**Background**
The buyer supplies drive modules to a large maker of small robots and renegotiates its price every year. It needs a small right-angle gear motor that turns wheels, latches and small valves. The unit sits inside a closed plastic shell, indoors and dry. This is a cheap component, so cost matters in every piece. Volume is 100,000 a year.

**Goals**
- Turn without end in both directions, at about 100 rpm unloaded on 12 V.
- Give 13 N mm of rated torque at the output, in short runs with frequent reversals.
- Hold its load when the supply is off.
- Survive a rare hard stop of 0.2 N m at the output, and 2 N sideways at the shaft's tip.
- Draw no more than 0.3 A when stalled. The host reverses the polarity and cuts the current in a stall.

**Constraints**
- The body is 12 mm wide, for a slot of 12.5 mm. It is at most 40 mm long with its terminals, and 12 mm deep along the output axis without the shaft.
- The shell's wall stands 4 mm from the output axis, on the side away from the motor.
- Mass is at most 15 g.
- The output takes standard hubs for a 3 mm round shaft and reaches at least 25 mm beyond the mounting face.
- The bracket is 1 mm sheet with a 4 H8 locating hole on the output axis. Its two M1.6 screws stand 8.6 mm apart, on a line 1.9 mm from that axis, away from the motor. A second support uses the same two screw places on the opposite face.
- The host solders two wires to the unit.
- The maker builds small drives. It has presses, lathes, mills, grinding, gear cutting and heat treatment, and suppliers of castings, plastic mouldings, sintered parts, motors, springs and fasteners.

---

**1. What the loads ask**

Rated duty is 13 N mm. The hard stop of 200 N mm is rare, but it sizes the teeth. With 2 N at the tip of a shaft that stands 30 mm out, the bushes carry more than the gears do in normal running. The 12 mm width decides the layout.

**2. A worm holds the load**

The drive has to turn a corner and hold without power. A crown gear turns the corner efficiently, but then needs a brake. A one-start worm does both.

At module 0.3 and a pitch diameter of 3.6 mm, the lead angle is atan(0.3/3.6) = 4.8°. With 25° flanks the thread locks from a friction of 0.3/3.6 x cos 25° = 0.076. Two starts would need 0.15, more than greased steel on brass gives. The price is efficiency: I estimate 20% for the whole train at a friction of 0.10.

**3. Motor and ratio**

An N20 brushed motor is 12 mm wide and 10 mm over its flats, and many makers sell it, which helps in price talks. The 12 V winding turns at 16,000 rpm and stalls at 0.252 A.

The ratio is 13 x (15/8)³ x 21/11 = 163.6, so the output turns at 16,000/163.6 = 98 rpm. The rated load needs 13/(163.6 x 0.2) = 0.40 N mm from the motor, which gives 0.45 N mm at 0.085 A.

With one 8:15 stage fewer, the other two would need wheels of about 20 teeth, 6.6 mm across. The last cluster stands 4.8 mm from the 3 mm output shaft, and there such a wheel touches it: 3.3 + 1.5 = 4.8 mm. I take five stages.

**4. Fitting the train between the bracket's screws**

All gear axes but the worm's run parallel to the output, between two plates with 8.2 mm between them. The wheels pass over each other at stepped levels, 0.25 to 0.3 mm apart.

The bracket fixes two pillars, 2.5 mm thick, 4.70 mm from the output axis. The output gear is 6.6 mm across, which leaves 4.70 - 3.3 - 1.25 = 0.15 mm. One more tooth would use all of it. The output stands 3.5 mm from the plate's end, inside the 4 mm to the shell.

The worm wheel reaches 5.9 mm from the centre line, so a closed housing has no room for side walls. Three zinc walls of 0.9 mm would also weigh about 2 g, against half a gram for the two pillars. I leave the gearbox open on three sides; the robot's shell keeps dust away.

**5. Plates, pillars and block**

- The plates are 0.9 mm brass. Their pin holes are shaved through both plates as a pair, since these holes set the gear centres.
- The brass pillars are tapped M1.6 right through, so they hold the frame together and take the mounting screws on both faces. Their ends are flared into the plates.
- A die-cast zinc block closes the fourth side. Its corner lugs stand in the plates' notches, and it carries the motor's pilot and all four screws.

**6. Teeth for a hard stop**

| Mesh, at 200 N mm on the output | Tooth force | Face width |
|---|---|---|
| Output gear | 200/3.15 = 63 N | 2.2 mm |
| Wide wheel, fourth cluster | 105/2.32 = 45 N | 1.4 mm |
| Spur wheel, third cluster | 56/2.32 = 24 N | 0.7 mm |
| Worm wheel | 16/1.9 = 8 N | 2.4 mm |

Moulded acetal gears would be cheaper. On the wide wheel, force over width and module is 45/(1.4 x 0.3) = 107 MPa, before the tooth form raises it. That is already above acetal's strength of about 65 MPa.

The spur gears are therefore 16MnCr5, carbonitrided 0.06 mm deep to 58 HRC. Module 0.3 is the finest that we hob. The eight-tooth pinions are shifted outward by 0.38 module against undercut.

The worm is free-cutting steel and its wheel is brass, because unlike metals slide better on each other.

**7. Clusters in two pieces**

A hob can't cut a pinion that ends against a larger wheel. Each cluster is therefore a pinion with a wheel pressed on. On the first three, the pinion's own teeth are turned down to a spline of 2.21 mm. The fourth pinion has a thicker root, so its wheel sits on four flats.

The clusters turn on bought 1 x 10 mm needle rollers. Their bores are 1.02 mm and their end play is 0.15 mm.

**8. The long shaft and its bushes**

The shaft is stainless steel 420, ground to 3 h6. With 2 N at the tip:

- Bending at the front bush: 2 x 29.5 = 59 N mm, over 2.65 mm³ = 22 MPa.
- Front bush: 2 x 39.3/8.9 = 8.8 N, or about 2 MPa.
- Back bush: 2 x 30.4/8.9 = 6.8 N on 0.7 mm of a 2 mm journal, or about 5 MPa.

The rated tooth force, 4.4 N, adds up to 2.7 N at the back bush: 9.5 N, or 7 MPa. Brass yields at over 120 MPa, and the journal rubs at only 0.01 m/s, so turned brass bushes are enough at 98 rpm. The front one ends in a 4 h8 collar, 0.5 mm high, that locates the 1 mm bracket. Two brass sleeves beside the output gear leave 0.2 mm of end play.

**Making, at 100,000 a year**

- Plates: stamped, reamed, shaved and countersunk.
- Block: zinc die casting, with a reamed pilot bore and two tapped holes.
- Pillars, bushes, sleeves and worm: turned from bar.
- Spur gears: turned, sized or broached, hobbed, then carbonitrided. Bores are finished before the quench, since we can't grind or hone holes this small.
- Worm wheel: turned, broached and hobbed at the lead angle.
- Shaft: turned, milled with two flats and ground.
- Bought: motor, needle rollers and four M1.6 x 3 countersunk screws with thread lock.

There are no cables or boards. The host's wires go to the motor's two solder tags.

**Assembly and service**

1. Screw the block to the motor. Press on the worm, with an anvil pin behind the motor shaft.
2. Press the wheels on their pinions, and the output gear and short sleeve on the shaft. Slip on the long sleeve.
3. Press the bushes into both plates and the pins into the back plate. Stand the pillars in it and flare their lower ends.
4. Seat the drive on the back plate and fit its screw.
5. Turn the first cluster down into the worm. Add the shaft, then the fourth, third and second clusters. Grease them.
6. Lower the front plate over the shaft, flare the pillars and fit the last screw.

For service, two plate screws release the motor, which is wound out backward with its block and worm. The flared frame stays shut, so worn gears mean a new unit.

**Check against the brief**

| Target | Verdict |
|---|---|
| About 100 rpm at 12 V | To be tested: 98 rpm at the motor's free speed, less the train's own drag |
| Endless turning both ways | Met: no stop in the train, and polarity sets the direction |
| 13 N mm rated, with frequent reversals | To be tested: 0.45 x 163.6 x 0.2 = 15 N mm |
| Holds without power | To be tested: locks from 0.076, grease gives 0.08 to 0.10 |
| Hard stop of 0.2 N m | Not shown: contact pressure is at the skin's limit; to be settled as below, then tested |
| 2 N at the tip | Met: 22 MPa in the shaft, of 800 MPa strength; 7 MPa in the back bush, which yields at over 120 MPa |
| Stall under 0.3 A | Met: 0.252 A |
| Width 12 mm | Met: 12 mm |
| Length 40 mm, depth 12 mm | Met: 34.8 mm over the tags, 10.5 mm with the collar |
| 4 mm to the shell | Met: 3.5 mm |
| Shaft 25 mm out, 3 mm hubs | Met: 30 mm, 3 h6 |
| Bracket and second support | Met: 4 h8 collar, and two M1.6 threads 8.6 mm apart on each face, 3.5 - 1.6 = 1.9 mm from the output axis |
| Two soldered wires | Met: two solder tags |
| 15 g | Estimated at 13.5 g; to be weighed |
| Low price | Not costed; every piece must be priced before release |

Weak spots, still open:

- The torque depends on the MoS2 grease. Dry, I expect only about 8 N mm, short of the 13, so a run with reversals must show that the grease stays in the meshes.
- Vibration may let the worm creep, as its locking margin is thin. The buyer must tell us how hard the robot shakes; if the worm creeps, it needs a smaller lead angle.
- At the hard stop I estimate 2,500 MPa of contact pressure, the limit of so thin a hard skin. That leaves no margin: the 8:15 wheels need more face width, or the buyer must accept a lower stop torque, which he hasn't yet done.
- With the pins at their limits, the contact ratio of the 8:15 stages falls from 1.26 to about 1.05.
- Only its press fit holds the worm wheel against thrust in one direction. The motor's stall gives 1.57/1.8 = 0.9 N; the push-off force must be measured.
- A needle roller may be 0.22 mm short (h13). It then bears on 0.43 mm of the front plate, not 0.65 mm; the pressure there at the hard stop has yet to be worked out.
- Play at the output is about 4°; I have to ask whether the latches and valves allow it.
- First articles must show how far the quench moves the pinion bores.

design.py (build123d, millimetres) builds the pieces and their assembly, and ends with product, the parts list, where each made piece names the folder of its shop programs. Its other words: bodies: what moves as one, the first standing still; joins: how the copies of a body hold; joints: a tree, each at 0 in the pose drawn; couples: gears, screws, belts and cables; cables: drawn only; order: each copy with the way it comes from, and how far; show: about six seconds of the product at work; part_of: the larger machine; yearly: how many are made in a year; spec: the ratings, loads, sizes and flows of such a product; lead: screwed in along its way; drives: what moves each axis; tolerances: datums, sizes and fits that matter, by piece.

FILE: design.py
"""Worm gear motor, 12 mm wide: an N20 motor on an open right-angle gearbox with a long output shaft."""
import math

from build123d import *


# Frame: x across the plates, y from the far end toward the motor, z along the output shaft
WIDTH, LENGTH, HEIGHT = 12, 18, 10
PLATE, PLATE_CORNER, DIE_ROLL = 0.9, 0.8, 0.15
GAP = HEIGHT - 2 * PLATE
MID = HEIGHT / 2
TONGUE, NOTCH_CORNER = 8.4, 0.3  # the plates' ends between the block's lugs
BLOCK, BLOCK_CORNER = 1.8, 0.4
BLOCK_FACE = LENGTH - BLOCK
LUG_PLAY = 0.05
LUG_RELIEF = NOTCH_CORNER + 0.1  # chamfer on the lugs, clear of the notches' round corners
BOSS_D, BOSS_H = 3, 1.9  # under the plate screws
DRAFT = 1  # of the die-cast block
PILLAR_D, PILLAR_PITCH, PILLAR_Y = 2.5, 8.6, 1.6
PILLAR_SPIGOT, PILLAR_HOLE = 2.21, 2.23  # a slip fit until it is flared
SINK_D = 2.6  # countersinks in the plates
PILLARS = [(side * PILLAR_PITCH / 2, PILLAR_Y) for side in (-1, 1)]

# Fits
PRESS = 0.02  # between a brass bush, sleeve or wheel and its seat
LIGHT_PRESS = 0.01  # between a hardened wheel and the spline or flats that carry its torque
FLAT_PLAY = 0.02  # across flats, so that the round lands between them centre the wheel
RUN = 0.03  # a running or slipped bore is reamed so much over size; pressing a bush in takes about 0.01 of it
END_PLAY, OUTPUT_PLAY, ROTOR_PLAY = 0.15, 0.2, 0.1
LEAD_IN, BREAK = 0.2, 0.1  # chamfers on bores and spigots, and where the wall has room for no more

# Countersunk precision screw M1.6 x 3, JCIS 10-70
THREAD, THREAD_PITCH, SCREW_HOLE = 1.6, 0.35, 1.8
SCREW_L, SCREW_HEAD = 3, 2.4
RECESS_W, RECESS_FLOOR, RECESS_DEPTH, RECESS_SLOT = 1.6, 0.5, 0.8, 0.35  # cross recess, size 0
TAP_MOUTH = 2  # chamfer of the block's tapped holes
SCREW_SUNK = (SINK_D - SCREW_HEAD) / 2

# Gear train: 13 x (15 / 8)^3 x 21 / 11 = 164 : 1
MODULE = 0.3
PRESSURE_ANGLE, WORM_PRESSURE_ANGLE, BACKLASH, WORM_BACKLASH = 20, 25, 0.015, 0.06
WORM_WHEEL_TEETH, PINION_TEETH, WHEEL_TEETH, LAST_PINION_TEETH, OUTPUT_TEETH = 13, 8, 15, 11, 21
WORM_WHEEL_SHIFT, PINION_SHIFT, LAST_SHIFT = -0.15, 0.38, 0.4  # profile shifts; the output gear gives what its pinion takes
WORM_CENTRES, CENTRES, LAST_CENTRES = 3.7, 3.55, 4.8
PINION_D, LAST_PINION_D, OUTPUT_GEAR_D = 3.2, 4.14, 6.6  # over the tips; contact ratios 1.26 and 1.34
WORM_PITCH_D, WORM_L, WORM_HUB_D, WORM_HUB_L, WORM_CHAMFER = 3.6, 3.2, 1.8, 0.8, 0.6
ROOT_RADIUS = 0.38 * MODULE  # left by the hob
WORM_LEAD = math.pi * MODULE
WORM_D = WORM_PITCH_D + 2 * MODULE
WORM_DEPTH = 2.25 * MODULE
WORM_FLOOR = WORM_LEAD / 2 + WORM_BACKLASH - 2.5 * MODULE * math.tan(math.radians(WORM_PRESSURE_ANGLE))
HELIX = math.degrees(math.atan(MODULE / WORM_PITCH_D))  # the worm's lead angle, 4.8 degrees: it locks itself
SPUR_RATIO, LAST_RATIO = WHEEL_TEETH / PINION_TEETH, OUTPUT_TEETH / LAST_PINION_TEETH
RATIO = WORM_WHEEL_TEETH * SPUR_RATIO ** 3 * LAST_RATIO
WHEEL_LEAD = math.pi * WORM_WHEEL_TEETH * WORM_PITCH_D  # of the worm wheel's helix


def step(start, distance, angle):
    return start[0] + distance * math.cos(math.radians(angle)), start[1] + distance * math.sin(math.radians(angle))


# Axes, each set out from the one that it drives
OUTPUT = (0, 3.5)
FOURTH_ANGLE, THIRD_ANGLE, SECOND_ANGLE = 132, 29, 24
FOURTH = step(OUTPUT, LAST_CENTRES, FOURTH_ANGLE)
THIRD = step(FOURTH, CENTRES, THIRD_ANGLE)
SECOND = step(THIRD, CENTRES, SECOND_ANGLE)
FIRST_ANGLE = math.degrees(math.acos((WORM_CENTRES - SECOND[0]) / CENTRES))
FIRST = step(SECOND, CENTRES, FIRST_ANGLE)
PINS = [FIRST, SECOND, THIRD, FOURTH]
PIN_D, PIN_L, PIN_END = 1, 10, 0.15  # needle roller; it reaches through both plates, and its length has a minus tolerance
PIN_TIGHT, PIN_SLIP = PIN_D - 0.02, PIN_D + 0.01  # shaved in the back and the front plate
PINION_BORE = PIN_D + 0.02  # sized and burnished; it runs on the pin

# Levels of the gears above the underside of the back plate; each spur stage lies one step lower than the one before
FLOOR, CEILING = PLATE + END_PLAY / 2, HEIGHT - PLATE - END_PLAY / 2
TOP_ROOM, ROOM, OUTPUT_ROOM = 0.2, 0.25, 0.3  # to the front plate, between wheels that pass each other, and to the output gear
WORM_WHEEL_Z, WORM_WHEEL_W = 3.9, 2.4
WORM_WHEEL_TWIST = 360 * WORM_WHEEL_W / WHEEL_LEAD
WHEEL_W, WIDE_WHEEL_W, OUTPUT_GEAR_W = 0.7, 1.4, 2.2
SECOND_WHEEL_Z = HEIGHT - PLATE - TOP_ROOM - WHEEL_W
THIRD_WHEEL_Z = SECOND_WHEEL_Z - ROOM - WHEEL_W
WIDE_WHEEL_Z = THIRD_WHEEL_Z - ROOM - WIDE_WHEEL_W
OUTPUT_GEAR_TOP = WIDE_WHEEL_Z - OUTPUT_ROOM
OUTPUT_GEAR_Z = OUTPUT_GEAR_TOP - OUTPUT_GEAR_W
HUB_D, WHEEL_BORE, SPLINE_D, SHOULDER_D = 1.7, 1.9, 2.2, 2.6
SEAT_D = SPLINE_D + LIGHT_PRESS
WORM_WHEEL_BORE = SEAT_D - PRESS  # over its spline; this press alone holds the wheel against its thrust in one direction
SQUARE = 1.9  # across the four flats under the wide wheel
CASE, HARDNESS = 0.06, 58  # depth and HRC of the steel gears' hard skin

# Output
SHAFT_D, SHAFT_OUT, SHAFT_CHAMFER = 3, 30, 0.3
JOURNAL_D, SHAFT_RECESS = 2, 0.1  # the shaft's back end
SHAFT_FLATS = 2.5  # across the two flats under the gear
COLLAR_D, COLLAR_H = 4, 0.5
FRONT_BUSH_D, BACK_BUSH_D = 4.1, 3.5  # the bushes' seats in the plates
FLANGE_D, FLANGE = 4.8, 0.4  # of both bushes, inside the plates
SLEEVE_D = 3.8
THRUST = PLATE + FLANGE + OUTPUT_PLAY / 2  # from each outer face to the end of a sleeve
SHAFT_SHOULDER = THRUST + 0.1  # stands back inside the short sleeve
SHORT_SLEEVE_L, LONG_SLEEVE_L = OUTPUT_GEAR_Z - THRUST, HEIGHT - THRUST - OUTPUT_GEAR_TOP

# N20 motor: front face on z = 0, shaft toward +z, flats facing y
MOTOR_D, MOTOR_FLATS, MOTOR_L, CAP_L = 12, 10, 15, 1
CAN_L = MOTOR_L - CAP_L
CAN_EDGE, CAN_CORNER, CAP_EDGE = 0.6, 1.4, 0.2
CAN_WALL = 0.5
PILOT_D, PILOT_H, MOTOR_SCREW_PITCH, MOTOR_THREAD_L, TAP_COLLAR_D = 4, 0.7, 9, 1.2, 2.3  # N20 face
BEAD_PITCH, BEAD_Z, BEAD_L, BEAD_W, BEAD_DEPTH = 4.6, -6.5, 5.2, 0.9, 0.25
DIMPLE_Z, DIMPLE_D, DIMPLE_DEPTH = -2, 1.3, 0.35
KEY_W, KEY_L = 2.2, 1.2
CRIMP_W, CRIMP_L, CRIMP_DEPTH = 1.8, 0.6, 0.9
REAR_BOSS_D, REAR_BOSS_H, ANVIL_HOLE = 5, 1.2, 1.6  # the boss is open to the shaft's end
TAG_PITCH, TAG_W, TAG_L, TAG_T, TAG_EYE = 7, 1.2, 1.8, 0.2, 0.6
TAG_POCKET_L, TAG_POCKET_W, TAG_POCKET_DEPTH = 1.6, 1.8, 0.3  # round each tag, in the back of the cap
CAP_SPIGOT, CAP_WALL = 2, 0.6
MAGNET_Z, MAGNET_L, MAGNET_BORE, MAGNET_GAP = -2.7, 7.6, 8, 5.6
MOTOR_SHAFT_D, MOTOR_SHAFT_OUT, MOTOR_BUSH_D, MOTOR_BUSH_L = 1, 6, 3, 1.4
KNURL_RIBS, KNURL_H, KNURL_Z, KNURL_L = 12, 0.03, 2.5, 2.5  # straight knurl on the hardened motor shaft, behind a plain pilot
WORM_Z, WORM_BORE = MOTOR_SHAFT_OUT - WORM_L, MOTOR_SHAFT_D + 0.02  # the worm slips over the pilot, and ends flush with the shaft
REAR_BUSH_Z = -14.2
CORE_Z, CORE_L, CORE_D, CORE_HUB, POLE_W, SHOE, SLOT_W, POLES = -3.5, 6, 7.5, 2.2, 1.4, 0.45, 1, 3
INSULATOR, COIL_BUILD, COIL_FROM, COIL_TO, WIRE_D = 0.2, 1.2, 1.3, 3.25, 0.056  # 515 turns a coil for 12 V
COMMUTATOR_D, COMMUTATOR_Z, COMMUTATOR_L, SEGMENT_T, SEGMENT_GAP = 2, -11, 2.8, 0.2, 0.4
RISER_W, RISER_R = 0.6, 2.4
HUB_RIM = 0.2  # of the commutator's hub; it insulates the segments from the rear thrust washer
VARISTOR_D, VARISTOR_T, WASHER_D, WASHER_T = 5, 0.5, 2.4, 0.3
BRUSH_Z, BRUSH_W, BRUSH_T, BRUSH_L, BRUSH_ROOT = -12.4, 0.9, 0.06, 3.6, 3
BRUSH_BITE = 0.2  # the leaf is drawn free; the commutator bends it back so far

UP = (Align.CENTER, Align.CENTER, Align.MIN)
DOWN = (Align.CENTER, Align.CENTER, Align.MAX)


def tip_d(teeth, shift=0):
    return MODULE * (teeth + 2 + 2 * shift)


def gear_outline(teeth, shift=0, outside=None, pressure_angle=PRESSURE_ANGLE):
    """Involute teeth, the first one on +x; outside is the blank's diameter, if it is under the full one."""
    alpha = math.radians(pressure_angle)
    pitch, tip = MODULE * teeth / 2, (outside or tip_d(teeth, shift)) / 2
    base, root = pitch * math.cos(alpha), tip_d(teeth, shift) / 2 - 2.25 * MODULE
    thick = MODULE * (math.pi / 2 + 2 * shift * math.tan(alpha)) - BACKLASH
    flank = [base + (tip - base) * (k / 4) ** 1.5 for k in range(5)]

    def half_angle(r):
        roll = math.acos(base / max(r, base))
        return math.degrees(thick / (2 * pitch) + math.tan(alpha) - alpha - math.tan(roll) + roll)

    with BuildSketch() as outline:
        with BuildLine():
            for k in range(teeth):
                middle, gap = 360 * k / teeth, 180 / teeth
                at = lambda r, side, more=0: step((0, 0), r, middle + more + side * half_angle(r))
                for side in (-1, 1):
                    Line(at(root, side), at(base, side))
                    ThreePointArc(*[at(r, side) for r in flank[:3]])
                    ThreePointArc(*[at(r, side) for r in flank[2:]])
                ThreePointArc(at(tip, -1), at(tip, 0), at(tip, 1))
                ThreePointArc(at(root, 1), at(root, 0, gap), at(root, -1, 2 * gap))
        make_face()
        fillet([v for v in outline.vertices() if math.hypot(v.X, v.Y) < root + 1e-4], ROOT_RADIUS)
    return outline.sketch


def flatted(d, across, count):
    """A round seat with flats, the first one facing +x."""
    with BuildSketch() as outline:
        Circle(d / 2)
        with PolarLocations(across / 2, count):
            Rectangle(d, d, align=(Align.MIN, Align.CENTER), mode=Mode.SUBTRACT)
    return outline.sketch


def turned(steps, bore=0):
    """Half section of a stepped piece on Plane.XZ. steps: (diameter, from, to)."""
    with BuildSketch(Plane.XZ) as section:
        for d, low, high in steps:
            with Locations((bore / 2, low)):
                Rectangle((d - bore) / 2, high - low, align=Align.MIN)
    return section.sketch


def rims(part, *where):
    """The circular edges about Z at each (diameter, z)."""
    circles = part.edges().filter_by(GeomType.CIRCLE)
    return [e for e in circles for d, z in where if abs(e.radius - d / 2) < 1e-4 and (e.arc_center - Vector(0, 0, z)).length < 1e-4]


# ---------------------------------------------------------------- frame

def plate_corners():
    """The plates' outline: x, y and radius of each corner."""
    right = [(WIDTH / 2, 0, PLATE_CORNER), (WIDTH / 2, BLOCK_FACE, NOTCH_CORNER), (TONGUE / 2, BLOCK_FACE, NOTCH_CORNER), (TONGUE / 2, LENGTH, NOTCH_CORNER)]
    return right + [(-x, y, r) for x, y, r in reversed(right)]


def plate(bush_d, pin_hole, pin_lead_in, outside):
    """outside: 1 if the outer face is the upper one, -1 if the lower. Bush and pins find a lead-in on the inner face."""
    with BuildPart() as part:
        with BuildSketch() as blank:
            Polygon(*[(x, y) for x, y, _ in plate_corners()], align=None)
            for x, y, r in plate_corners():
                fillet(blank.vertices().sort_by_distance((x, y, 0))[0], r)
            with Locations(OUTPUT):
                Circle(bush_d / 2, mode=Mode.SUBTRACT)
            with Locations(*PINS):
                Circle(pin_hole / 2, mode=Mode.SUBTRACT)
        extrude(amount=PLATE)
        fillet(part.faces().sort_by(Axis.Z)[-1 if outside > 0 else 0].outer_wire().edges(), DIE_ROLL)
        for (x, y), d, lead_in in [(OUTPUT, bush_d, LEAD_IN)] + [(p, pin_hole, pin_lead_in) for p in PINS]:
            with Locations(Plane((x, y, 0 if outside > 0 else PLATE), z_dir=(0, 0, -outside))):
                CounterSinkHole(d / 2, d / 2 + lead_in, counter_sink_angle=90)
        for (x, y), d in [(p, PILLAR_HOLE) for p in PILLARS] + [((0, BLOCK_FACE), SCREW_HOLE)]:
            with Locations(Plane((x, y, PLATE if outside > 0 else 0), z_dir=(0, 0, outside))):
                CounterSinkHole(d / 2, SINK_D / 2, counter_sink_angle=90)
    return part.part


def make_front_plate():
    return plate(FRONT_BUSH_D, PIN_SLIP, BREAK, 1)


def make_back_plate():
    return plate(BACK_BUSH_D, PIN_TIGHT, BREAK, -1)


def make_pillar():
    """Tapped right through for the mounting screws; both ends slip into the plates, and flaring swells them into holes and countersinks."""
    spigot = PILLAR_HOLE
    flare = (SINK_D - spigot) / 2
    half = [(PILLAR_D / 2, GAP / 2), (spigot / 2, GAP / 2), (spigot / 2, MID - flare), (SINK_D / 2, MID), (THREAD / 2 + flare, MID), (THREAD / 2, MID - flare)]
    with BuildPart() as pillar:
        with BuildSketch(Plane.XZ):
            Polygon(*half, *[(r, -z) for r, z in reversed(half)], align=None)
        revolve(axis=Axis.Z)
    return pillar.part


def block_casting():
    """The motor seats on z = 0 and the gears lie above; the die opens along z."""
    with BuildPart() as block:
        with BuildSketch(Plane.XY.offset(BLOCK)):
            RectangleRounded(WIDTH, HEIGHT, BLOCK_CORNER)
        extrude(amount=-BLOCK, taper=DRAFT)
        with BuildSketch(), GridLocations(0, HEIGHT, 1, 2):  # seats of the plates, between the lugs
            Rectangle(TONGUE + 2 * LUG_PLAY, 2 * PLATE)
        extrude(amount=BLOCK, mode=Mode.SUBTRACT)
        cheeks = [e for e in block.edges() if abs(abs(e.center().X) - TONGUE / 2 - LUG_PLAY) < 1e-4]
        chamfer([e for e in cheeks if abs(e.center().Y) > MID - BREAK], LEAD_IN)  # leads the plates in between the lugs
        for side in (-1, 1):  # clears the notches' corners
            with BuildSketch(Plane((0, side * GAP / 2, BLOCK), x_dir=(side, 0, 0), z_dir=(0, side, 0))), GridLocations(TONGUE + 2 * LUG_PLAY, 0, 2, 1):
                RegularPolygon(LUG_RELIEF, 4)
            extrude(amount=PLATE, mode=Mode.SUBTRACT)
        for side in (-1, 1):
            with BuildSketch(Plane((0, side * GAP / 2, BLOCK), x_dir=(1, 0, 0), z_dir=(0, -side, 0))):
                Circle(BOSS_D / 2)
            extrude(amount=BOSS_H)
        fillet([e for e in block.edges().filter_by(Axis.Y).filter_by_position(Axis.Z, BLOCK, BLOCK) if abs(e.center().X) < BOSS_D], BLOCK_CORNER)
        with Locations((0, 0, BLOCK)), GridLocations(MOTOR_SCREW_PITCH, 0, 2, 1):
            CounterSinkHole(SCREW_HOLE / 2, SCREW_HEAD / 2, counter_sink_angle=90)
    return block.part


def make_motor_block():
    with BuildPart() as block:
        add(block_casting())
        Hole(PILOT_D / 2)  # takes the pilot of the N20 motor
        chamfer(rims(block, (PILOT_D, 0)), LEAD_IN)
        for side in (-1, 1):  # M1.6 for the plate screws
            with Locations(Plane((0, side * GAP / 2, BLOCK), z_dir=(0, side, 0))):
                CounterSinkHole(THREAD / 2, TAP_MOUTH / 2, GAP / 2, counter_sink_angle=90)
    return block.part


def bush(steps, bore):
    """The flange lies under z = 0, against the plate's inner face."""
    d, _, length = steps[-1]
    with BuildPart() as part:
        revolve(turned([(FLANGE_D, -FLANGE, 0), *steps], bore), Axis.Z)
        chamfer(rims(part, (d, length)), BREAK)
        chamfer(rims(part, (bore, -FLANGE)), LEAD_IN)
    return part.part


# Outside of the bushes, as (diameter, from, to). The front one's collar is 4 h8, for a bracket's 4 H8 hole, and begins inside the plate
FRONT_BUSH = [(FRONT_BUSH_D + PRESS, 0, PLATE - BREAK), (COLLAR_D, PLATE - BREAK, PLATE + COLLAR_H)]
BACK_BUSH = [(BACK_BUSH_D + PRESS, 0, PLATE)]


def make_front_bush():
    return bush(FRONT_BUSH, SHAFT_D + RUN)


def make_back_bush():
    return bush(BACK_BUSH, JOURNAL_D + RUN)


def make_gear_pin():
    with BuildPart() as pin:
        Cylinder(PIN_D / 2, PIN_L)
        fillet(pin.edges().filter_by(GeomType.CIRCLE), PIN_END)
    return pin.part


def make_countersunk_screw():
    """The head's top lies on z = 0."""
    cone = (SCREW_HEAD - THREAD) / 2
    with BuildPart() as screw:
        with BuildSketch(Plane.XZ):
            Polygon((0, 0), (0, -SCREW_L), (THREAD / 2, -SCREW_L), (THREAD / 2, -cone), (SCREW_HEAD / 2, 0), align=None)
        revolve(axis=Axis.Z)
        chamfer(rims(screw, (THREAD, -SCREW_L)), THREAD_PITCH / 2)
        for plane in (Plane.XZ, Plane.YZ):
            with BuildSketch(plane):
                Polygon((-RECESS_W / 2, 0), (-RECESS_FLOOR / 2, -RECESS_DEPTH), (RECESS_FLOOR / 2, -RECESS_DEPTH), (RECESS_W / 2, 0), align=None)
            extrude(amount=RECESS_SLOT / 2, both=True, mode=Mode.SUBTRACT)
    return screw.part


# ---------------------------------------------------------------- gear train

def make_worm():
    """One right-hand start; the thread runs from z = 0 up, and the hub below it faces the motor."""
    flank = WORM_DEPTH * math.tan(math.radians(WORM_PRESSURE_ANGLE))
    root, over = WORM_D / 2 - WORM_DEPTH, 1.1
    with BuildPart() as groove:
        with BuildLine() as turn:
            Helix(WORM_LEAD, WORM_LEAD, WORM_PITCH_D / 2)
        with BuildSketch(Plane.XZ):
            outer, wide = root + over * WORM_DEPTH, WORM_FLOOR / 2 + over * flank
            Polygon((root, -WORM_FLOOR / 2), (outer, -wide), (outer, wide), (root, WORM_FLOOR / 2), align=None)
        sweep(path=turn.line, is_frenet=True)
    with BuildPart() as worm:
        revolve(turned([(WORM_HUB_D, -WORM_HUB_L, 0), (WORM_D, 0, WORM_L)], WORM_BORE), Axis.Z)
        chamfer(rims(worm, (WORM_D, 0), (WORM_D, WORM_L)), WORM_CHAMFER)
        chamfer(rims(worm, (WORM_BORE, -WORM_HUB_L)), LEAD_IN)
        for k in range(-1, math.ceil(WORM_L / WORM_LEAD) + 1):
            with Locations((0, 0, k * WORM_LEAD)):
                add(groove.part, mode=Mode.SUBTRACT)
    return worm.part


def spline_outline(d):
    """A small pinion's teeth, cut down to stubs of that diameter."""
    teeth = gear_outline(PINION_TEETH, PINION_SHIFT)
    with BuildSketch() as outline:
        add(teeth)
        Circle(d / 2, mode=Mode.INTERSECT)
    return outline.sketch


def broached(blank, width, pilot, mouth, profile):
    """A wheel whose pilot hole is chamfered from both sides and broached to the profile that carries its torque."""
    with BuildPart() as wheel:
        add(blank)
        with Locations(Plane.XY.offset(width), Plane.XY.reverse()):
            CounterSinkHole(pilot / 2, mouth / 2, counter_sink_angle=90)
        extrude(profile, width, dir=(0, 0, 1), mode=Mode.SUBTRACT)
    return wheel.part


def spur(outline, width):
    with BuildPart() as blank:
        extrude(outline, width)
    return blank.part


def spline_bore(d=SPLINE_D):
    """Pilot hole, mouth and profile, as for the two bores below."""
    return WHEEL_BORE, SPLINE_D + BREAK, spline_outline(d)


def square_bore():
    return SQUARE - BREAK, SPLINE_D + BREAK, flatted(SPLINE_D, SQUARE + FLAT_PLAY, 4)


def output_bore():
    return SHAFT_FLATS - BREAK, SHAFT_FLATS + BREAK, flatted(SHAFT_D - LIGHT_PRESS, SHAFT_FLATS + FLAT_PLAY, 2)


def make_worm_wheel():
    """Right-hand helical teeth, at the worm's lead angle."""
    face = gear_outline(WORM_WHEEL_TEETH, WORM_WHEEL_SHIFT, pressure_angle=WORM_PRESSURE_ANGLE).face().rotate(Axis.Z, -WORM_WHEEL_TWIST / 2)
    return broached(Solid.extrude_linear_with_rotation(face, (0, 0, 0), (0, 0, WORM_WHEEL_W), WORM_WHEEL_TWIST), WORM_WHEEL_W, *spline_bore(WORM_WHEEL_BORE))


def make_spur_wheel():
    return broached(spur(gear_outline(WHEEL_TEETH), WHEEL_W), WHEEL_W, *spline_bore())


def make_wide_wheel():
    return broached(spur(gear_outline(WHEEL_TEETH), WIDE_WHEEL_W), WIDE_WHEEL_W, *square_bore())


def make_output_gear():
    return broached(spur(gear_outline(OUTPUT_TEETH, -LAST_SHIFT, OUTPUT_GEAR_D), OUTPUT_GEAR_W), OUTPUT_GEAR_W, *output_bore())


# The pinions' blanks, as (diameter, up to z) from FLOOR. Their hubs reach from plate to plate.
# On the first three the wheel's seat is the teeth turned down to a spline; on the fourth it has four flats
WORM_WHEEL_TOP = WORM_WHEEL_Z + WORM_WHEEL_W
FIRST_BLANK = [(HUB_D, WORM_WHEEL_Z), (SEAT_D, WORM_WHEEL_TOP), (PINION_D, SECOND_WHEEL_Z + WHEEL_W), (HUB_D, CEILING)]
SECOND_BLANK = [(HUB_D, WORM_WHEEL_TOP + 2 * ROOM), (PINION_D, SECOND_WHEEL_Z), (SEAT_D, SECOND_WHEEL_Z + WHEEL_W), (HUB_D, CEILING)]
THIRD_BLANK = [(HUB_D, WIDE_WHEEL_Z), (PINION_D, THIRD_WHEEL_Z), (SEAT_D, THIRD_WHEEL_Z + WHEEL_W), (HUB_D, CEILING)]
FOURTH_BLANK = [(HUB_D, OUTPUT_GEAR_Z - OUTPUT_ROOM), (LAST_PINION_D, OUTPUT_GEAR_TOP), (SHOULDER_D, WIDE_WHEEL_Z),
                (SEAT_D, WIDE_WHEEL_Z + WIDE_WHEEL_W), (HUB_D, CEILING)]


def spans(blank):
    """(diameter, from, to) of each step of a pinion's blank."""
    return [(d, low, high) for (d, high), low in zip(blank, [FLOOR] + [z for _, z in blank])]


def pinion(blank, teeth=PINION_TEETH, shift=PINION_SHIFT):
    """Drawn at its level in the gearbox. The wheel comes on from the seat's chamfered end."""
    outline = gear_outline(teeth, shift)
    sizes = [d for d, _ in blank]
    _, low, high = spans(blank)[sizes.index(SEAT_D)]
    with BuildPart() as part:
        revolve(turned(spans(blank), PINION_BORE), Axis.Z)
        chamfer(rims(part, (PINION_BORE, FLOOR), (PINION_BORE, CEILING), (SEAT_D, high if sizes.index(SEAT_D) > sizes.index(max(sizes)) else low)), BREAK)
        with BuildSketch() as gaps:
            Circle(tip_d(teeth, shift))
            add(outline, mode=Mode.SUBTRACT)
        extrude(amount=HEIGHT, mode=Mode.SUBTRACT)
    return part.part


def make_first_pinion():
    return pinion(FIRST_BLANK)


def make_second_pinion():
    return pinion(SECOND_BLANK)


def make_third_pinion():
    return pinion(THIRD_BLANK)


def with_flats(blank, across, count, low, high):
    with BuildPart() as part:
        add(blank)
        with Locations((0, 0, low)), PolarLocations(across / 2, count):
            Box(across, 2 * across, high - low, align=(Align.MIN, Align.CENTER, Align.MIN), mode=Mode.SUBTRACT)
    return part.part


def make_fourth_pinion():
    return with_flats(pinion(FOURTH_BLANK, LAST_PINION_TEETH, LAST_SHIFT), SQUARE, 4, WIDE_WHEEL_Z, CEILING)


def make_output_shaft():
    """Ground to 3 h6 for hubs, wheels and couplings. The gear is pressed on two flats, and stops where they end."""
    tip = HEIGHT + SHAFT_OUT
    with BuildPart() as shaft:
        revolve(turned([(JOURNAL_D, SHAFT_RECESS, SHAFT_SHOULDER), (SHAFT_D, SHAFT_SHOULDER, tip)]), Axis.Z)
        chamfer(rims(shaft, (SHAFT_D, tip), (SHAFT_D, SHAFT_SHOULDER), (JOURNAL_D, SHAFT_RECESS)), SHAFT_CHAMFER)
    return with_flats(shaft.part, SHAFT_FLATS, 2, 0, OUTPUT_GEAR_TOP)


def sleeve(length, bore):
    with BuildPart() as part:
        Cylinder(SLEEVE_D / 2, length, align=UP)
        Hole(bore / 2)
        chamfer(rims(part, (bore, 0), (bore, length)), BREAK)
    return part.part


def make_short_sleeve():
    """Pressed on behind the gear, which it backs up; it bears on the back bush."""
    return sleeve(SHORT_SLEEVE_L, SHAFT_D - PRESS)


def make_long_sleeve():
    return sleeve(LONG_SLEEVE_L, SHAFT_D + RUN)


# ---------------------------------------------------------------- N20 motor, bought as one unit

def can_outline(inset=0):
    with BuildSketch() as outline:
        Circle(MOTOR_D / 2 - inset)
        Rectangle(MOTOR_D, MOTOR_FLATS - 2 * inset, mode=Mode.INTERSECT)
        fillet([v for v in outline.vertices() if abs(v.Y) > MOTOR_FLATS / 4], CAN_CORNER - inset)
    return outline.sketch


def make_motor_can():
    flats = [Plane((0, side * MOTOR_FLATS / 2, BEAD_Z), x_dir=(0, 0, 1), z_dir=(0, -side, 0)) for side in (-1, 1)]
    outside, inside = can_outline(), can_outline(CAN_WALL)
    with BuildPart() as can:
        extrude(outside, -CAN_L)
        fillet(can.faces().sort_by(Axis.Z)[-1].edges(), CAN_EDGE)
        extrude(Pos(0, 0, -CAN_WALL) * inside, -CAN_L, mode=Mode.SUBTRACT)
        Cylinder((PILOT_D - RUN) / 2, PILOT_H, align=UP)
        Hole(MOTOR_BUSH_D / 2)
        with GridLocations(MOTOR_SCREW_PITCH, 0, 2, 1):  # drawn collars, tapped M1.6
            Cylinder(TAP_COLLAR_D / 2, MOTOR_THREAD_L, align=DOWN)
            Cylinder(THREAD / 2, MOTOR_THREAD_L, align=DOWN, mode=Mode.SUBTRACT)
        for depth, taper, mode in ((CAN_WALL + BEAD_DEPTH, 0, Mode.ADD), (BEAD_DEPTH, 45, Mode.SUBTRACT)):  # beads that part the magnets
            for flat in flats:
                with BuildSketch(flat), GridLocations(0, BEAD_PITCH, 1, 2):
                    SlotOverall(BEAD_L, BEAD_W)
                extrude(amount=depth, taper=taper, mode=mode)
        with Locations((0, 0, DIMPLE_Z)), PolarLocations(MOTOR_D / 2 + DIMPLE_D / 2 - DIMPLE_DEPTH, 2):  # dimples that stop the magnets
            with Locations((-CAN_WALL - DIMPLE_D / 2 + DIMPLE_DEPTH, 0, 0)):
                Cylinder(DIMPLE_D / 2, 2 * DIMPLE_DEPTH, rotation=(0, 90, 0))
            Sphere(DIMPLE_D / 2, mode=Mode.SUBTRACT)
        with Locations((0, MOTOR_FLATS / 2, -CAN_L)):  # notch for the cap's key
            Box(KEY_W, 2 * CAN_WALL, KEY_L, align=UP, mode=Mode.SUBTRACT)
        with Locations((0, 0, -CAN_L)), PolarLocations(MOTOR_D / 2, 2):  # crimps, folded in behind the cap
            Box(2 * CRIMP_DEPTH, CRIMP_W, CRIMP_L, align=UP, mode=Mode.SUBTRACT)
            with Locations((-CRIMP_DEPTH, 0, CRIMP_L)):
                Box(CAN_WALL, CRIMP_W, CAN_WALL, align=(Align.MIN, Align.CENTER, Align.MIN))
    return can.part


def make_motor_end_cap():
    outside, spigot, room = can_outline(), can_outline(CAN_WALL), can_outline(CAN_WALL + CAP_WALL)
    with BuildPart() as cap:
        extrude(Pos(0, 0, -CAN_L) * outside, -CAP_L)
        fillet(cap.faces().sort_by(Axis.Z)[0].edges(), CAP_EDGE)
        extrude(Pos(0, 0, -CAN_L) * spigot, CAP_SPIGOT)
        with Locations((0, MOTOR_FLATS / 2, -CAN_L)):
            Box(KEY_W, CAN_WALL, KEY_L, align=(Align.CENTER, Align.MAX, Align.MIN))
        extrude(Pos(0, 0, REAR_BUSH_Z) * room, MOTOR_L, mode=Mode.SUBTRACT)
        with Locations((0, 0, -MOTOR_L)):
            Cylinder(REAR_BOSS_D / 2, REAR_BOSS_H, align=DOWN)
            with PolarLocations(MOTOR_D / 2, 2):
                Box(2 * CRIMP_DEPTH, CRIMP_W, CAP_L + CRIMP_L + CAN_WALL, align=UP, mode=Mode.SUBTRACT)
            with PolarLocations(TAG_PITCH / 2, 2):
                Box(TAG_W, TAG_T, CAP_L, align=UP, mode=Mode.SUBTRACT)
                Box(TAG_POCKET_L, TAG_POCKET_W, TAG_POCKET_DEPTH, align=UP, mode=Mode.SUBTRACT)
        fillet(rims(cap, (REAR_BOSS_D, -MOTOR_L - REAR_BOSS_H)), CAP_EDGE)
        with Locations((0, 0, REAR_BUSH_Z)):
            Cylinder(MOTOR_BUSH_D / 2, MOTOR_BUSH_L, align=DOWN, mode=Mode.SUBTRACT)
            Hole(ANVIL_HOLE / 2)
    return cap.part


def make_motor_magnet():
    inside = can_outline(CAN_WALL)
    with BuildPart() as magnet:
        with BuildSketch(Plane.XY.offset(MAGNET_Z)):
            add(inside)
            Circle(MAGNET_BORE / 2, mode=Mode.SUBTRACT)
            split(bisect_by=Plane.YZ.offset(MAGNET_GAP / 2))
        extrude(amount=-MAGNET_L)
    return magnet.part


def ring(d, bore, length):
    with BuildPart() as part:
        Cylinder(d / 2, length, align=DOWN)
        Hole(bore / 2)
    return part.part


def make_motor_bush():
    return ring(MOTOR_BUSH_D, MOTOR_SHAFT_D + RUN, MOTOR_BUSH_L)


def make_brush_terminal():
    """A solder tag whose arm carries the leaf. The leaf bears on the commutator in line with the magnets, so that each coil is switched as its voltage passes zero."""
    x, leaf = TAG_PITCH / 2, (COMMUTATOR_D + BRUSH_T) / 2 - BRUSH_BITE
    arm, lean = math.hypot(BRUSH_ROOT, x - leaf), math.degrees(math.atan2(BRUSH_ROOT, x - leaf))
    with BuildPart() as brush:
        with BuildSketch(Plane.XZ) as tag:
            with Locations((x, BRUSH_Z)):
                Rectangle(TAG_W, MOTOR_L + TAG_L + BRUSH_Z - TAG_W / 2, align=(Align.CENTER, Align.MAX))
            with Locations((x, TAG_W / 2 - MOTOR_L - TAG_L)):
                Circle(TAG_W / 2)
                Circle(TAG_EYE / 2, mode=Mode.SUBTRACT)
        extrude(amount=TAG_T / 2, both=True)
        with Locations(Location((x, 0, BRUSH_Z), (0, 0, -lean))):
            Box(arm, TAG_T, BRUSH_W, align=(Align.MAX, Align.CENTER, Align.MAX))
        with Locations((leaf, BRUSH_ROOT, BRUSH_Z)):
            Box(BRUSH_T, BRUSH_L, BRUSH_W, align=(Align.CENTER, Align.MAX, Align.MAX))
    return brush.part


def make_motor_shaft():
    back = REAR_BUSH_Z - MOTOR_BUSH_L + ROTOR_PLAY
    with BuildPart() as shaft:
        revolve(turned([(MOTOR_SHAFT_D, back, KNURL_Z), (MOTOR_SHAFT_D, KNURL_Z + KNURL_L, MOTOR_SHAFT_OUT)]), Axis.Z)
        chamfer(rims(shaft, (MOTOR_SHAFT_D, back), (MOTOR_SHAFT_D, MOTOR_SHAFT_OUT)), BREAK)
        with BuildSketch(Plane.XY.offset(KNURL_Z)):
            Polygon(*[step((0, 0), MOTOR_SHAFT_D / 2 + KNURL_H * (-1) ** k, 180 * k / KNURL_RIBS) for k in range(2 * KNURL_RIBS)], align=None)
        extrude(amount=KNURL_L)
    return shaft.part


def poles(length):
    with BuildPart() as part:
        with BuildSketch():
            Circle(CORE_D / 2)
            Circle(CORE_D / 2 - SHOE, mode=Mode.SUBTRACT)
            with PolarLocations(CORE_D / 2, POLES, start_angle=180 / POLES):
                Rectangle(4 * SHOE, SLOT_W, mode=Mode.SUBTRACT)
            with PolarLocations(0, POLES):
                Rectangle((CORE_D - SHOE) / 2, POLE_W, align=(Align.MIN, Align.CENTER))
            Circle(CORE_HUB / 2)
            Circle(MOTOR_SHAFT_D / 2, mode=Mode.SUBTRACT)
        extrude(amount=-length)
    return part.part


def make_rotor_core():
    return poles(CORE_L)


def make_core_insulator():
    return poles(INSULATOR)


def make_rotor_coil():
    """Its two leads end on the risers to either side, which joins the three coils in delta."""
    window, middle = CORE_L + 2 * INSULATOR, (COIL_FROM + COIL_TO) / 2
    with BuildPart() as coil:
        with BuildSketch(Plane((COIL_FROM, 0, CORE_Z - CORE_L / 2), x_dir=(0, 1, 0), z_dir=(1, 0, 0))):
            RectangleRounded(POLE_W + 2 * COIL_BUILD, window + 2 * COIL_BUILD, COIL_BUILD)
            Rectangle(POLE_W, window, mode=Mode.SUBTRACT)
        extrude(amount=COIL_TO - COIL_FROM)
        Cylinder(COIL_TO, MOTOR_L, align=DOWN, mode=Mode.INTERSECT)  # it follows the pole shoe
        for side in (-1, 1):
            start = Vector(middle, side * POLE_W / 2, CORE_Z - CORE_L - COIL_BUILD)
            end = Vector(middle, -side * RISER_W / 2, COMMUTATOR_Z - SEGMENT_T / 4).rotate(Axis.Z, side * 180 / POLES)
            with BuildSketch(Plane(start, z_dir=end - start)):
                Circle(WIRE_D / 2)
            extrude(amount=(end - start).length)
    return coil.part


def make_commutator_hub():
    end, top = COMMUTATOR_Z - COMMUTATOR_L, CORE_Z - CORE_L - INSULATOR
    steps = [(COMMUTATOR_D, end, end + HUB_RIM), (COMMUTATOR_D - 2 * SEGMENT_T, end + HUB_RIM, COMMUTATOR_Z), (CORE_HUB, COMMUTATOR_Z, top)]
    with BuildPart() as hub:
        revolve(turned(steps, MOTOR_SHAFT_D), Axis.Z)
    return hub.part


def make_commutator_segment():
    """Its riser lies between two coils and carries the varistor ring."""
    r = COMMUTATOR_D / 2
    arc = 360 / POLES - math.degrees(SEGMENT_GAP / r)
    with BuildPart() as segment:
        section = turned([(COMMUTATOR_D, COMMUTATOR_Z - COMMUTATOR_L + HUB_RIM, COMMUTATOR_Z)], COMMUTATOR_D - 2 * SEGMENT_T)
        revolve(section.rotate(Axis.Z, -arc / 2), Axis.Z, arc)
        with Locations((r - SEGMENT_T / 2, 0, COMMUTATOR_Z)):
            Box(RISER_R - r, RISER_W, SEGMENT_T, align=(Align.MIN, Align.CENTER, Align.MAX))
    return segment.part


def make_varistor_ring():
    return ring(VARISTOR_D, COMMUTATOR_D, VARISTOR_T)


def make_thrust_washer():
    """Pressed on the motor shaft; it takes the worm's thrust."""
    return ring(WASHER_D, MOTOR_SHAFT_D - PRESS, WASHER_T)


# ---------------------------------------------------------------- assembly

def on(axis, z, angle=0):
    return Location((*axis, z), (0, 0, angle))


def gap_toward(angle, teeth):
    """The turn of a wheel that brings a gap to that direction."""
    return angle + 180 / teeth


def driven_by(turn, angle, teeth=WHEEL_TEETH, ratio=SPUR_RATIO):
    """The turn of a wheel in mesh with a pinion that has that turn and lies in that direction."""
    return gap_toward(angle, teeth) - (turn - angle - 180) / ratio

MOTOR = Location((0, LENGTH, MID), (90, 0, 0))
WORM_TURN = 180 - 360 * (LENGTH - FIRST[1] - WORM_Z) / WORM_LEAD  # a crest faces the wheel
FIRST_TURN = gap_toward(180, WORM_WHEEL_TEETH)
SECOND_TURN = driven_by(FIRST_TURN, FIRST_ANGLE)
THIRD_TURN = driven_by(SECOND_TURN, SECOND_ANGLE)
FOURTH_TURN = driven_by(THIRD_TURN, THIRD_ANGLE)
OUTPUT_TURN = driven_by(FOURTH_TURN, FOURTH_ANGLE, OUTPUT_TEETH, LAST_RATIO)
FLIP = Rotation(180, 0, 0)
HALVES, THIRDS = (0, 180), range(0, 360, 360 // POLES)

if __name__ == "__main__":
    pillar, pin, screw, wheel = make_pillar(), make_gear_pin(), make_countersunk_screw(), make_spur_wheel()
    magnet, motor_bush, brush, insulator = make_motor_magnet(), make_motor_bush(), make_brush_terminal(), make_core_insulator()
    coil, segment, washer = make_rotor_coil(), make_commutator_segment(), make_thrust_washer()
    assembly = Compound(children=[
        Location((0, 0, 0)) * make_back_plate(),  # Back plate-1
        Location((0, 0, HEIGHT - PLATE)) * make_front_plate(),  # Front plate-1
        *[on(p, MID) * pillar for p in PILLARS],  # Pillar
        on(OUTPUT, PLATE) * FLIP * make_back_bush(),  # Back bush-1
        on(OUTPUT, HEIGHT - PLATE) * make_front_bush(),  # Front bush-1
        *[on(p, PIN_L / 2) * pin for p in PINS],  # Gear pin
        MOTOR * make_motor_block(),  # Motor block-1
        on((0, BLOCK_FACE), SCREW_SUNK) * FLIP * screw,  # Countersunk screw-1
        on((0, BLOCK_FACE), HEIGHT - SCREW_SUNK) * screw,  # Countersunk screw-2
        *[MOTOR * Pos(side * MOTOR_SCREW_PITCH / 2, 0, BLOCK) * screw for side in (-1, 1)],  # Countersunk screw
        MOTOR * on((0, 0), WORM_Z, WORM_TURN) * make_worm(),  # Worm-1
        on(FIRST, WORM_WHEEL_Z, FIRST_TURN) * make_worm_wheel(),  # Worm wheel-1
        on(FIRST, 0, FIRST_TURN) * make_first_pinion(),  # First pinion-1
        on(SECOND, SECOND_WHEEL_Z, SECOND_TURN) * wheel,  # Spur wheel-1
        on(SECOND, 0, SECOND_TURN) * make_second_pinion(),  # Second pinion-1
        on(THIRD, THIRD_WHEEL_Z, THIRD_TURN) * wheel,  # Spur wheel-2
        on(THIRD, 0, THIRD_TURN) * make_third_pinion(),  # Third pinion-1
        on(FOURTH, WIDE_WHEEL_Z, FOURTH_TURN) * make_wide_wheel(),  # Wide wheel-1
        on(FOURTH, 0, FOURTH_TURN) * make_fourth_pinion(),  # Fourth pinion-1
        on(OUTPUT, OUTPUT_GEAR_Z, OUTPUT_TURN) * make_output_gear(),  # Output gear-1
        on(OUTPUT, 0, OUTPUT_TURN) * make_output_shaft(),  # Output shaft-1
        on(OUTPUT, THRUST) * make_short_sleeve(),  # Short sleeve-1
        on(OUTPUT, OUTPUT_GEAR_TOP) * make_long_sleeve(),  # Long sleeve-1
        MOTOR * make_motor_can(),  # Motor can-1
        MOTOR * make_motor_end_cap(),  # Motor end cap-1
        *[MOTOR * Rot(0, 0, a) * magnet for a in HALVES],  # Motor magnet
        *[MOTOR * Pos(0, 0, z) * motor_bush for z in (PILOT_H, REAR_BUSH_Z)],  # Motor bush
        *[MOTOR * Rot(0, 0, a) * brush for a in HALVES],  # Brush terminal
        MOTOR * make_motor_shaft(),  # Motor shaft-1
        MOTOR * Pos(0, 0, CORE_Z) * make_rotor_core(),  # Rotor core-1
        *[MOTOR * Pos(0, 0, z) * insulator for z in (CORE_Z + INSULATOR, CORE_Z - CORE_L)],  # Core insulator
        *[MOTOR * Rot(0, 0, a) * coil for a in THIRDS],  # Rotor coil
        MOTOR * make_commutator_hub(),  # Commutator hub-1
        *[MOTOR * Rot(0, 0, a + 180 / POLES) * segment for a in THIRDS],  # Commutator segment
        MOTOR * Pos(0, 0, COMMUTATOR_Z - SEGMENT_T) * make_varistor_ring(),  # Varistor ring-1
        *[MOTOR * Pos(0, 0, z) * washer for z in (PILOT_H - MOTOR_BUSH_L - ROTOR_PLAY / 2, COMMUTATOR_Z - COMMUTATOR_L)],  # Thrust washer
    ])


def copies(name, count):
    return [f"{name}-{k + 1}" for k in range(count)]


def made(name, material, finish, **more):
    return {name: {"folder": name.lower().replace(" ", "_"), "material": material, "finish": finish, **more}}


def motor_part(name, material, finish, grams, **more):
    return {name: {"bought": "brushed DC motor N20, 12 V, 16000 rpm, 0.25 A stalled, knurled shaft, open rear boss", "material": material, "finish": finish, "grams": grams, **more}}


def hinge(name, at):
    return {"name": name, "type": "hinge", "on": "frame", "moves": name, "at": [*at, MID], "axis": [0, 0, 1]}


TIPS = [-0.015, 0.015]  # limits of the gears' outside diameters


def held(*features, **more):
    return {"general": "ISO 2768-fH", "features": list(features), **more}


def fit(d, z, size):
    """A round face about Z."""
    return {"at": [d / 2, 0, z], "size": size}


def level(d, z, band=0.02):
    """A face across Z, found at that diameter."""
    return {"at": [d / 2, 0, z], "place": band}


def flat(across, z):
    return {"at": [across / 2, 0, z], "place": FLAT_PLAY / 2}


def plate_tolerances(inner_face):
    """The bush's seat and the pin holes are sized in one jig, and hold the gears' centres: at this limit, with the play taken up, the contact ratio is 1.05."""
    return held(*[{"at": [*p, PLATE / 2], "size": "H7", "position": 0.04} for p in PINS],
                datums=[[-WIDTH / 4, BLOCK_FACE - BLOCK, inner_face], [*OUTPUT, PLATE / 2]])


def pinion_tolerances(blank, shoulder, *more):
    """Bore, length over the hubs, tips, the wheel's seat and the shoulder that it stops on."""
    middle = {d: (low + high) / 2 for d, low, high in spans(blank)}
    tip, ends = max(middle), (HUB_D + PINION_BORE) / 2 + BREAK
    seat = {"at": [*step((0, 0), SEAT_D / 2, 45), middle[SEAT_D]], "size": "js6"}
    return held(fit(PINION_BORE, MID, "H7"), level(ends, CEILING), fit(tip, middle[tip], TIPS), seat, level(SHOULDER_D - BREAK, shoulder), *more,
                datums=[[ends / 2, 0, FLOOR], [0, 0, MID]])


def ring_tolerances(width, *features):
    """A wheel or sleeve, held to its width."""
    face = SLEEVE_D - 3 * BREAK
    return held(level(face, width), *features, datums=[[face / 2, 0, 0]])


VOLTS, MOTOR_RPM, FREE_AMPS, RATED_AMPS, STALL_AMPS = 12, 16000, 0.017, 0.085, 0.252
TORQUE_CONSTANT = VOLTS * (1 - FREE_AMPS / STALL_AMPS) / (MOTOR_RPM * math.pi / 30)  # N m per A
MOTOR_RATED, MOTOR_STALL = [round(TORQUE_CONSTANT * (amps - FREE_AMPS), 5) for amps in (RATED_AMPS, STALL_AMPS)]  # 0.45 and 1.57 mN m
GEAR_STEEL = "case-hardening steel 16MnCr5"  # carbonitrided in bulk after hobbing; the quench moves bores this small by 0.001 to 0.002, so they are sized before it
WORM_STEEL = "free-cutting steel 11SMnPb30"  # unlike the brass wheel that it slides on
SHAFT_STEEL = "stainless steel 420"  # cut as sold, hardened and tempered to 800 MPa
STATOR = ["Motor can-1", "Motor end cap-1", *copies("Motor magnet", 2), *copies("Motor bush", 2), *copies("Brush terminal", 2)]
ROTOR = ["Motor shaft-1", "Rotor core-1", *copies("Core insulator", 2), *copies("Rotor coil", 3), "Commutator hub-1", *copies("Commutator segment", 3),
         "Varistor ring-1", *copies("Thrust washer", 2)]
ABOVE, BELOW, AHEAD = [0, 0, 1], [0, 0, -1], [0, -1, 0]

product = {
    "name": "Worm gear motor N20, 12 mm, long shaft",
    "yearly": 100000,
    "pieces": {
        **made("Back plate", "brass C260", "brass"),
        **made("Front plate", "brass C260", "brass"),
        **made("Pillar", "brass C260", "brass", set=True),
        **made("Back bush", "brass C360", "brass"),
        **made("Front bush", "brass C360", "brass"),
        **made("Motor block", "zinc", "zinc"),
        **made("Worm", WORM_STEEL, "steel"),
        **made("Worm wheel", "brass C360", "brass"),
        **made("First pinion", GEAR_STEEL, "steel"),
        **made("Second pinion", GEAR_STEEL, "steel"),
        **made("Third pinion", GEAR_STEEL, "steel"),
        **made("Fourth pinion", GEAR_STEEL, "steel"),
        **made("Spur wheel", GEAR_STEEL, "steel"),
        **made("Wide wheel", GEAR_STEEL, "steel"),
        **made("Output gear", GEAR_STEEL, "steel"),
        **made("Output shaft", SHAFT_STEEL, "stainless steel"),
        **made("Short sleeve", "brass C360", "brass"),
        **made("Long sleeve", "brass C360", "brass"),
        "Gear pin": {"bought": "needle roller 1 x 10, hardened and ground, diameter 0/-0.005, length h13", "material": "bearing steel 100Cr6", "finish": "steel", "grams": 0.06},
        "Countersunk screw": {"bought": "countersunk cross-recess screw M1.6 x 3, JCIS 10-70, precoated with thread lock", "material": "steel", "finish": "nickel", "grams": 0.05,
                              "threads": [{"male": True, "d": THREAD, "pitch": THREAD_PITCH, "from": [0, 0, (THREAD - SCREW_HEAD) / 2], "to": [0, 0, -SCREW_L]}]},
        **motor_part("Motor can", "steel", "zinc steel", 2.2, threads=[
            {"male": False, "d": THREAD, "pitch": THREAD_PITCH, "from": [side * MOTOR_SCREW_PITCH / 2, 0, 0], "to": [side * MOTOR_SCREW_PITCH / 2, 0, -MOTOR_THREAD_L]} for side in (-1, 1)]),
        **motor_part("Motor end cap", "PA6-GF30", "black plastic", 0.2),
        **motor_part("Motor magnet", "ferrite", "dark grey paint", 0.45),
        **motor_part("Motor bush", "sintered bronze", "bronze", 0.06),
        **motor_part("Brush terminal", "phosphor bronze", "tin", 0.01),
        **motor_part("Motor shaft", "stainless steel 420", "steel", 0.13),
        **motor_part("Rotor core", "electrical steel M400-50A", "steel", 0.8),
        **motor_part("Core insulator", "PBT-GF30", "white plastic", 0.005),
        **motor_part("Rotor coil", "copper", "copper", 0.15),
        **motor_part("Commutator hub", "PBT-GF30", "white plastic", 0.01),
        **motor_part("Commutator segment", "copper", "copper", 0.01),
        **motor_part("Varistor ring", "ceramic", "black paint", 0.04),
        **motor_part("Thrust washer", "brass", "brass", 0.01),
    },
    "bodies": {
        "frame": ["Back plate-1"],
        "output": ["Output shaft-1", "Output gear-1", "Short sleeve-1", "Long sleeve-1"],  # the long sleeve only slips on, and may lag behind the shaft
        "fourth cluster": ["Fourth pinion-1", "Wide wheel-1"],
        "third cluster": ["Third pinion-1", "Spur wheel-2"],
        "second cluster": ["Second pinion-1", "Spur wheel-1"],
        "first cluster": ["First pinion-1", "Worm wheel-1"],
        "rotor": [*ROTOR, "Worm-1"],
    },
    "joins": [
        *[[p, plate_copy, "stake"] for p in copies("Pillar", 2) for plate_copy in ("Back plate-1", "Front plate-1")],
        *[[p, "Back plate-1", "press"] for p in [*copies("Gear pin", 4), "Back bush-1"]],
        ["Front bush-1", "Front plate-1", "press"],
        # On splines, up to a shoulder
        ["Worm wheel-1", "First pinion-1", "press"],
        ["Spur wheel-1", "Second pinion-1", "press"],
        ["Spur wheel-2", "Third pinion-1", "press"],
        # On flats, up to a shoulder
        ["Wide wheel-1", "Fourth pinion-1", "press"],
        ["Output gear-1", "Output shaft-1", "press"],
        ["Short sleeve-1", "Output shaft-1", "press"],
        # On a straight knurl
        ["Worm-1", "Motor shaft-1", "press"],
    ],
    "joints": [
        hinge("output", OUTPUT), hinge("fourth cluster", FOURTH), hinge("third cluster", THIRD), hinge("second cluster", SECOND), hinge("first cluster", FIRST),
        {"name": "rotor", "type": "hinge", "on": "frame", "moves": "rotor", "at": [0, LENGTH, MID], "axis": AHEAD},
    ],
    "couples": [
        {"follows": "first cluster", "drive": "rotor", "ratio": -1 / WORM_WHEEL_TEETH, "between": ["Worm wheel-1", "Worm-1"]},
        {"follows": "second cluster", "drive": "first cluster", "ratio": -1 / SPUR_RATIO, "between": ["Spur wheel-1", "First pinion-1"]},
        {"follows": "third cluster", "drive": "second cluster", "ratio": -1 / SPUR_RATIO, "between": ["Spur wheel-2", "Second pinion-1"]},
        {"follows": "fourth cluster", "drive": "third cluster", "ratio": -1 / SPUR_RATIO, "between": ["Wide wheel-1", "Third pinion-1"]},
        {"follows": "output", "drive": "fourth cluster", "ratio": -1 / LAST_RATIO, "between": ["Output gear-1", "Fourth pinion-1"]},
    ],
    # Worm, teeth, pins and bushes take a synthetic grease with MoS2, friction 0.08 to 0.10. At 0.10 a fifth of the power reaches the output:
    # 0.015 N m at the motor's rated torque, against a rating of 0.013, and 0.05 N m stalled. It runs free at 98 rpm.
    # Without power the worm holds the load: its thread locks from a friction of 0.076, and with the rotor's thrust washer from 0.05.
    "drives": [{"joint": "rotor", "by": ["Motor can-1", "Rotor core-1"], "rated": MOTOR_RATED, "peak": MOTOR_STALL, "speed": MOTOR_RPM * 360 / 60}],
    # Supply: one rail of 12 V from the host's H-bridge, 0.085 A loaded and 0.25 A stalled; its polarity sets the direction, and opening it stops the motor.
    # Circuit: Brush terminal-1, commutator, coils in delta, commutator, Brush terminal-2. The host's two wires are soldered to the tags;
    # the unit is sold without leads, and has no board, brake, sensor or fuse: the host cuts the current in a stall.
    "cables": [],
    "order": [
        # The drive is changed by taking out the two plate screws and winding it out backward; the flared frame stays shut.
        {"group": "drive", "steps": [
            {"put": [*STATOR, *ROTOR]},
            {"put": ["Motor block-1"], "from": AHEAD, "travel": 10},
            {"put": ["Countersunk screw-3", "Countersunk screw-4"], "from": AHEAD, "travel": 10},
            # An anvil pin backs the shaft up through the cap's boss, and a flat punch stops on the shaft's tip
            {"put": ["Worm-1"], "from": AHEAD, "travel": 8}]},
        {"group": "first", "steps": [{"put": ["First pinion-1"]}, {"put": ["Worm wheel-1"], "from": BELOW, "travel": 7}]},
        {"group": "second", "steps": [{"put": ["Second pinion-1"]}, {"put": ["Spur wheel-1"], "from": ABOVE, "travel": 3}]},
        {"group": "third", "steps": [{"put": ["Third pinion-1"]}, {"put": ["Spur wheel-2"], "from": ABOVE, "travel": 4}]},
        {"group": "fourth", "steps": [{"put": ["Fourth pinion-1"]}, {"put": ["Wide wheel-1"], "from": ABOVE, "travel": 5}]},
        {"group": "shaft", "steps": [
            {"put": ["Output shaft-1"]},
            {"put": ["Output gear-1"], "from": BELOW, "travel": 8},
            {"put": ["Short sleeve-1"], "from": BELOW, "travel": 5},
            {"put": ["Long sleeve-1"], "from": ABOVE, "travel": 36}]},
        {"group": "lid", "steps": [{"put": ["Front plate-1"]}, {"put": ["Front bush-1"], "from": BELOW, "travel": 4}]},
        {"put": ["Back plate-1"]},
        {"put": ["Back bush-1"], "from": ABOVE, "travel": 4},
        {"put": copies("Gear pin", 4), "from": ABOVE, "travel": 4},  # through a guide block, until they stop on the flat anvil under the plate
        {"put": copies("Pillar", 2), "from": ABOVE, "travel": 12},  # their lower ends are flared at once
        {"put": ["@drive"], "from": ABOVE, "travel": 12},
        {"put": ["Countersunk screw-1"], "from": BELOW, "travel": 6},
        {"put": ["@first"], "from": ABOVE, "travel": 12, "lead": WHEEL_LEAD, "at": [*FIRST, MID]},
        {"put": ["@shaft"], "from": ABOVE, "travel": 12},
        {"put": ["@fourth"], "from": ABOVE, "travel": 12},
        {"put": ["@third"], "from": ABOVE, "travel": 12},
        {"put": ["@second"], "from": ABOVE, "travel": 12},
        {"put": ["@lid"], "from": ABOVE, "travel": 34},  # greased before this step; the lid slips on, and the pillars' upper ends are flared after it
        {"put": ["Countersunk screw-2"], "from": ABOVE, "travel": 6},
    ],
    "show": [{"move": {"rotor": 720 * RATIO}, "seconds": 4, "steady": True}, {"move": {"rotor": 360 * RATIO}, "seconds": 2, "steady": True}],
    "part_of": "small robot",
    "tolerances": {
        "Back plate": plate_tolerances(PLATE), "Front plate": plate_tolerances(0),
        "together": [["Back plate", "Front plate"]],  # the pin holes are shaved through both plates stacked, and the two stay a pair
        "Pillar": held(level((PILLAR_D + PILLAR_HOLE) / 2, GAP / 2), datums=[[(PILLAR_D + PILLAR_HOLE) / 4, 0, -GAP / 2]]),
        "Motor block": held({"at": [BOSS_D, GAP / 2, BLOCK / 2], "place": 0.04}, datums=[[BOSS_D, -GAP / 2, BLOCK / 2]]),
        "Back bush": held(fit(BACK_BUSH_D + PRESS, PLATE / 2, "js6"), fit(JOURNAL_D + RUN, PLATE / 2, "H7"), level(SLEEVE_D, -FLANGE),
                          datums=[[FLANGE_D / 2 - BREAK, 0, 0]]),
        "Front bush": held(fit(FRONT_BUSH_D + PRESS, PLATE / 2, "js6"), fit(SHAFT_D + RUN, PLATE / 2, "H7"), level(SLEEVE_D, -FLANGE),
                           {**fit(COLLAR_D, PLATE + COLLAR_H / 2, "h8"), "d": COLLAR_D}, datums=[[FLANGE_D / 2 - BREAK, 0, 0]]),
        "Worm": held(fit(WORM_BORE, WORM_L / 2, "H8")),
        "Worm wheel": held(fit(WORM_WHEEL_BORE, WORM_WHEEL_W / 2, "H7")),
        "First pinion": pinion_tolerances(FIRST_BLANK, WORM_WHEEL_TOP), "Second pinion": pinion_tolerances(SECOND_BLANK, SECOND_WHEEL_Z),
        "Third pinion": pinion_tolerances(THIRD_BLANK, THIRD_WHEEL_Z),
        "Fourth pinion": pinion_tolerances(FOURTH_BLANK, WIDE_WHEEL_Z, flat(SQUARE, WIDE_WHEEL_Z + WIDE_WHEEL_W / 2)),
        "Spur wheel": ring_tolerances(WHEEL_W, fit(tip_d(WHEEL_TEETH), WHEEL_W / 2, TIPS)),
        "Wide wheel": ring_tolerances(WIDE_WHEEL_W, fit(tip_d(WHEEL_TEETH), WIDE_WHEEL_W / 2, TIPS)),
        "Output gear": ring_tolerances(OUTPUT_GEAR_W, fit(OUTPUT_GEAR_D, OUTPUT_GEAR_W / 2, TIPS)),
        "Short sleeve": ring_tolerances(SHORT_SLEEVE_L, fit(SHAFT_D - PRESS, SHORT_SLEEVE_L / 2, "H7")),
        "Long sleeve": ring_tolerances(LONG_SLEEVE_L, fit(SHAFT_D + RUN, LONG_SLEEVE_L / 2, "H7")),
        "Output shaft": held(fit(SHAFT_D, HEIGHT, "h6"), fit(JOURNAL_D, PLATE, "h6"), flat(SHAFT_FLATS, OUTPUT_GEAR_Z)),
    },
    "spec": {
        "grams": 13.5,
        "size": [LENGTH + MOTOR_L + TAG_L, WIDTH, HEIGHT + SHAFT_OUT], "volts": VOLTS, "watts": 1,
        "mates": [[p, f"M{THREAD}"] for p in copies("Pillar", 2)],
        "work": [{"drive": "rotor", "by": "motor", "out": "output", "travel": 360 / RATIO, "newtons": 13, "rated": 1000 * MOTOR_RATED}],  # one turn of the rotor; N mm
        # The brief torque of a hard stop, and an estimate of the side load of a small wheel
        "loads": [{"joint": "output", "newton_metres": 0.2}, {"on": "Output shaft-1", "newtons": 2, "way": [1, 0, 0], "at": [*OUTPUT, HEIGHT + SHAFT_OUT]}],
    },
}
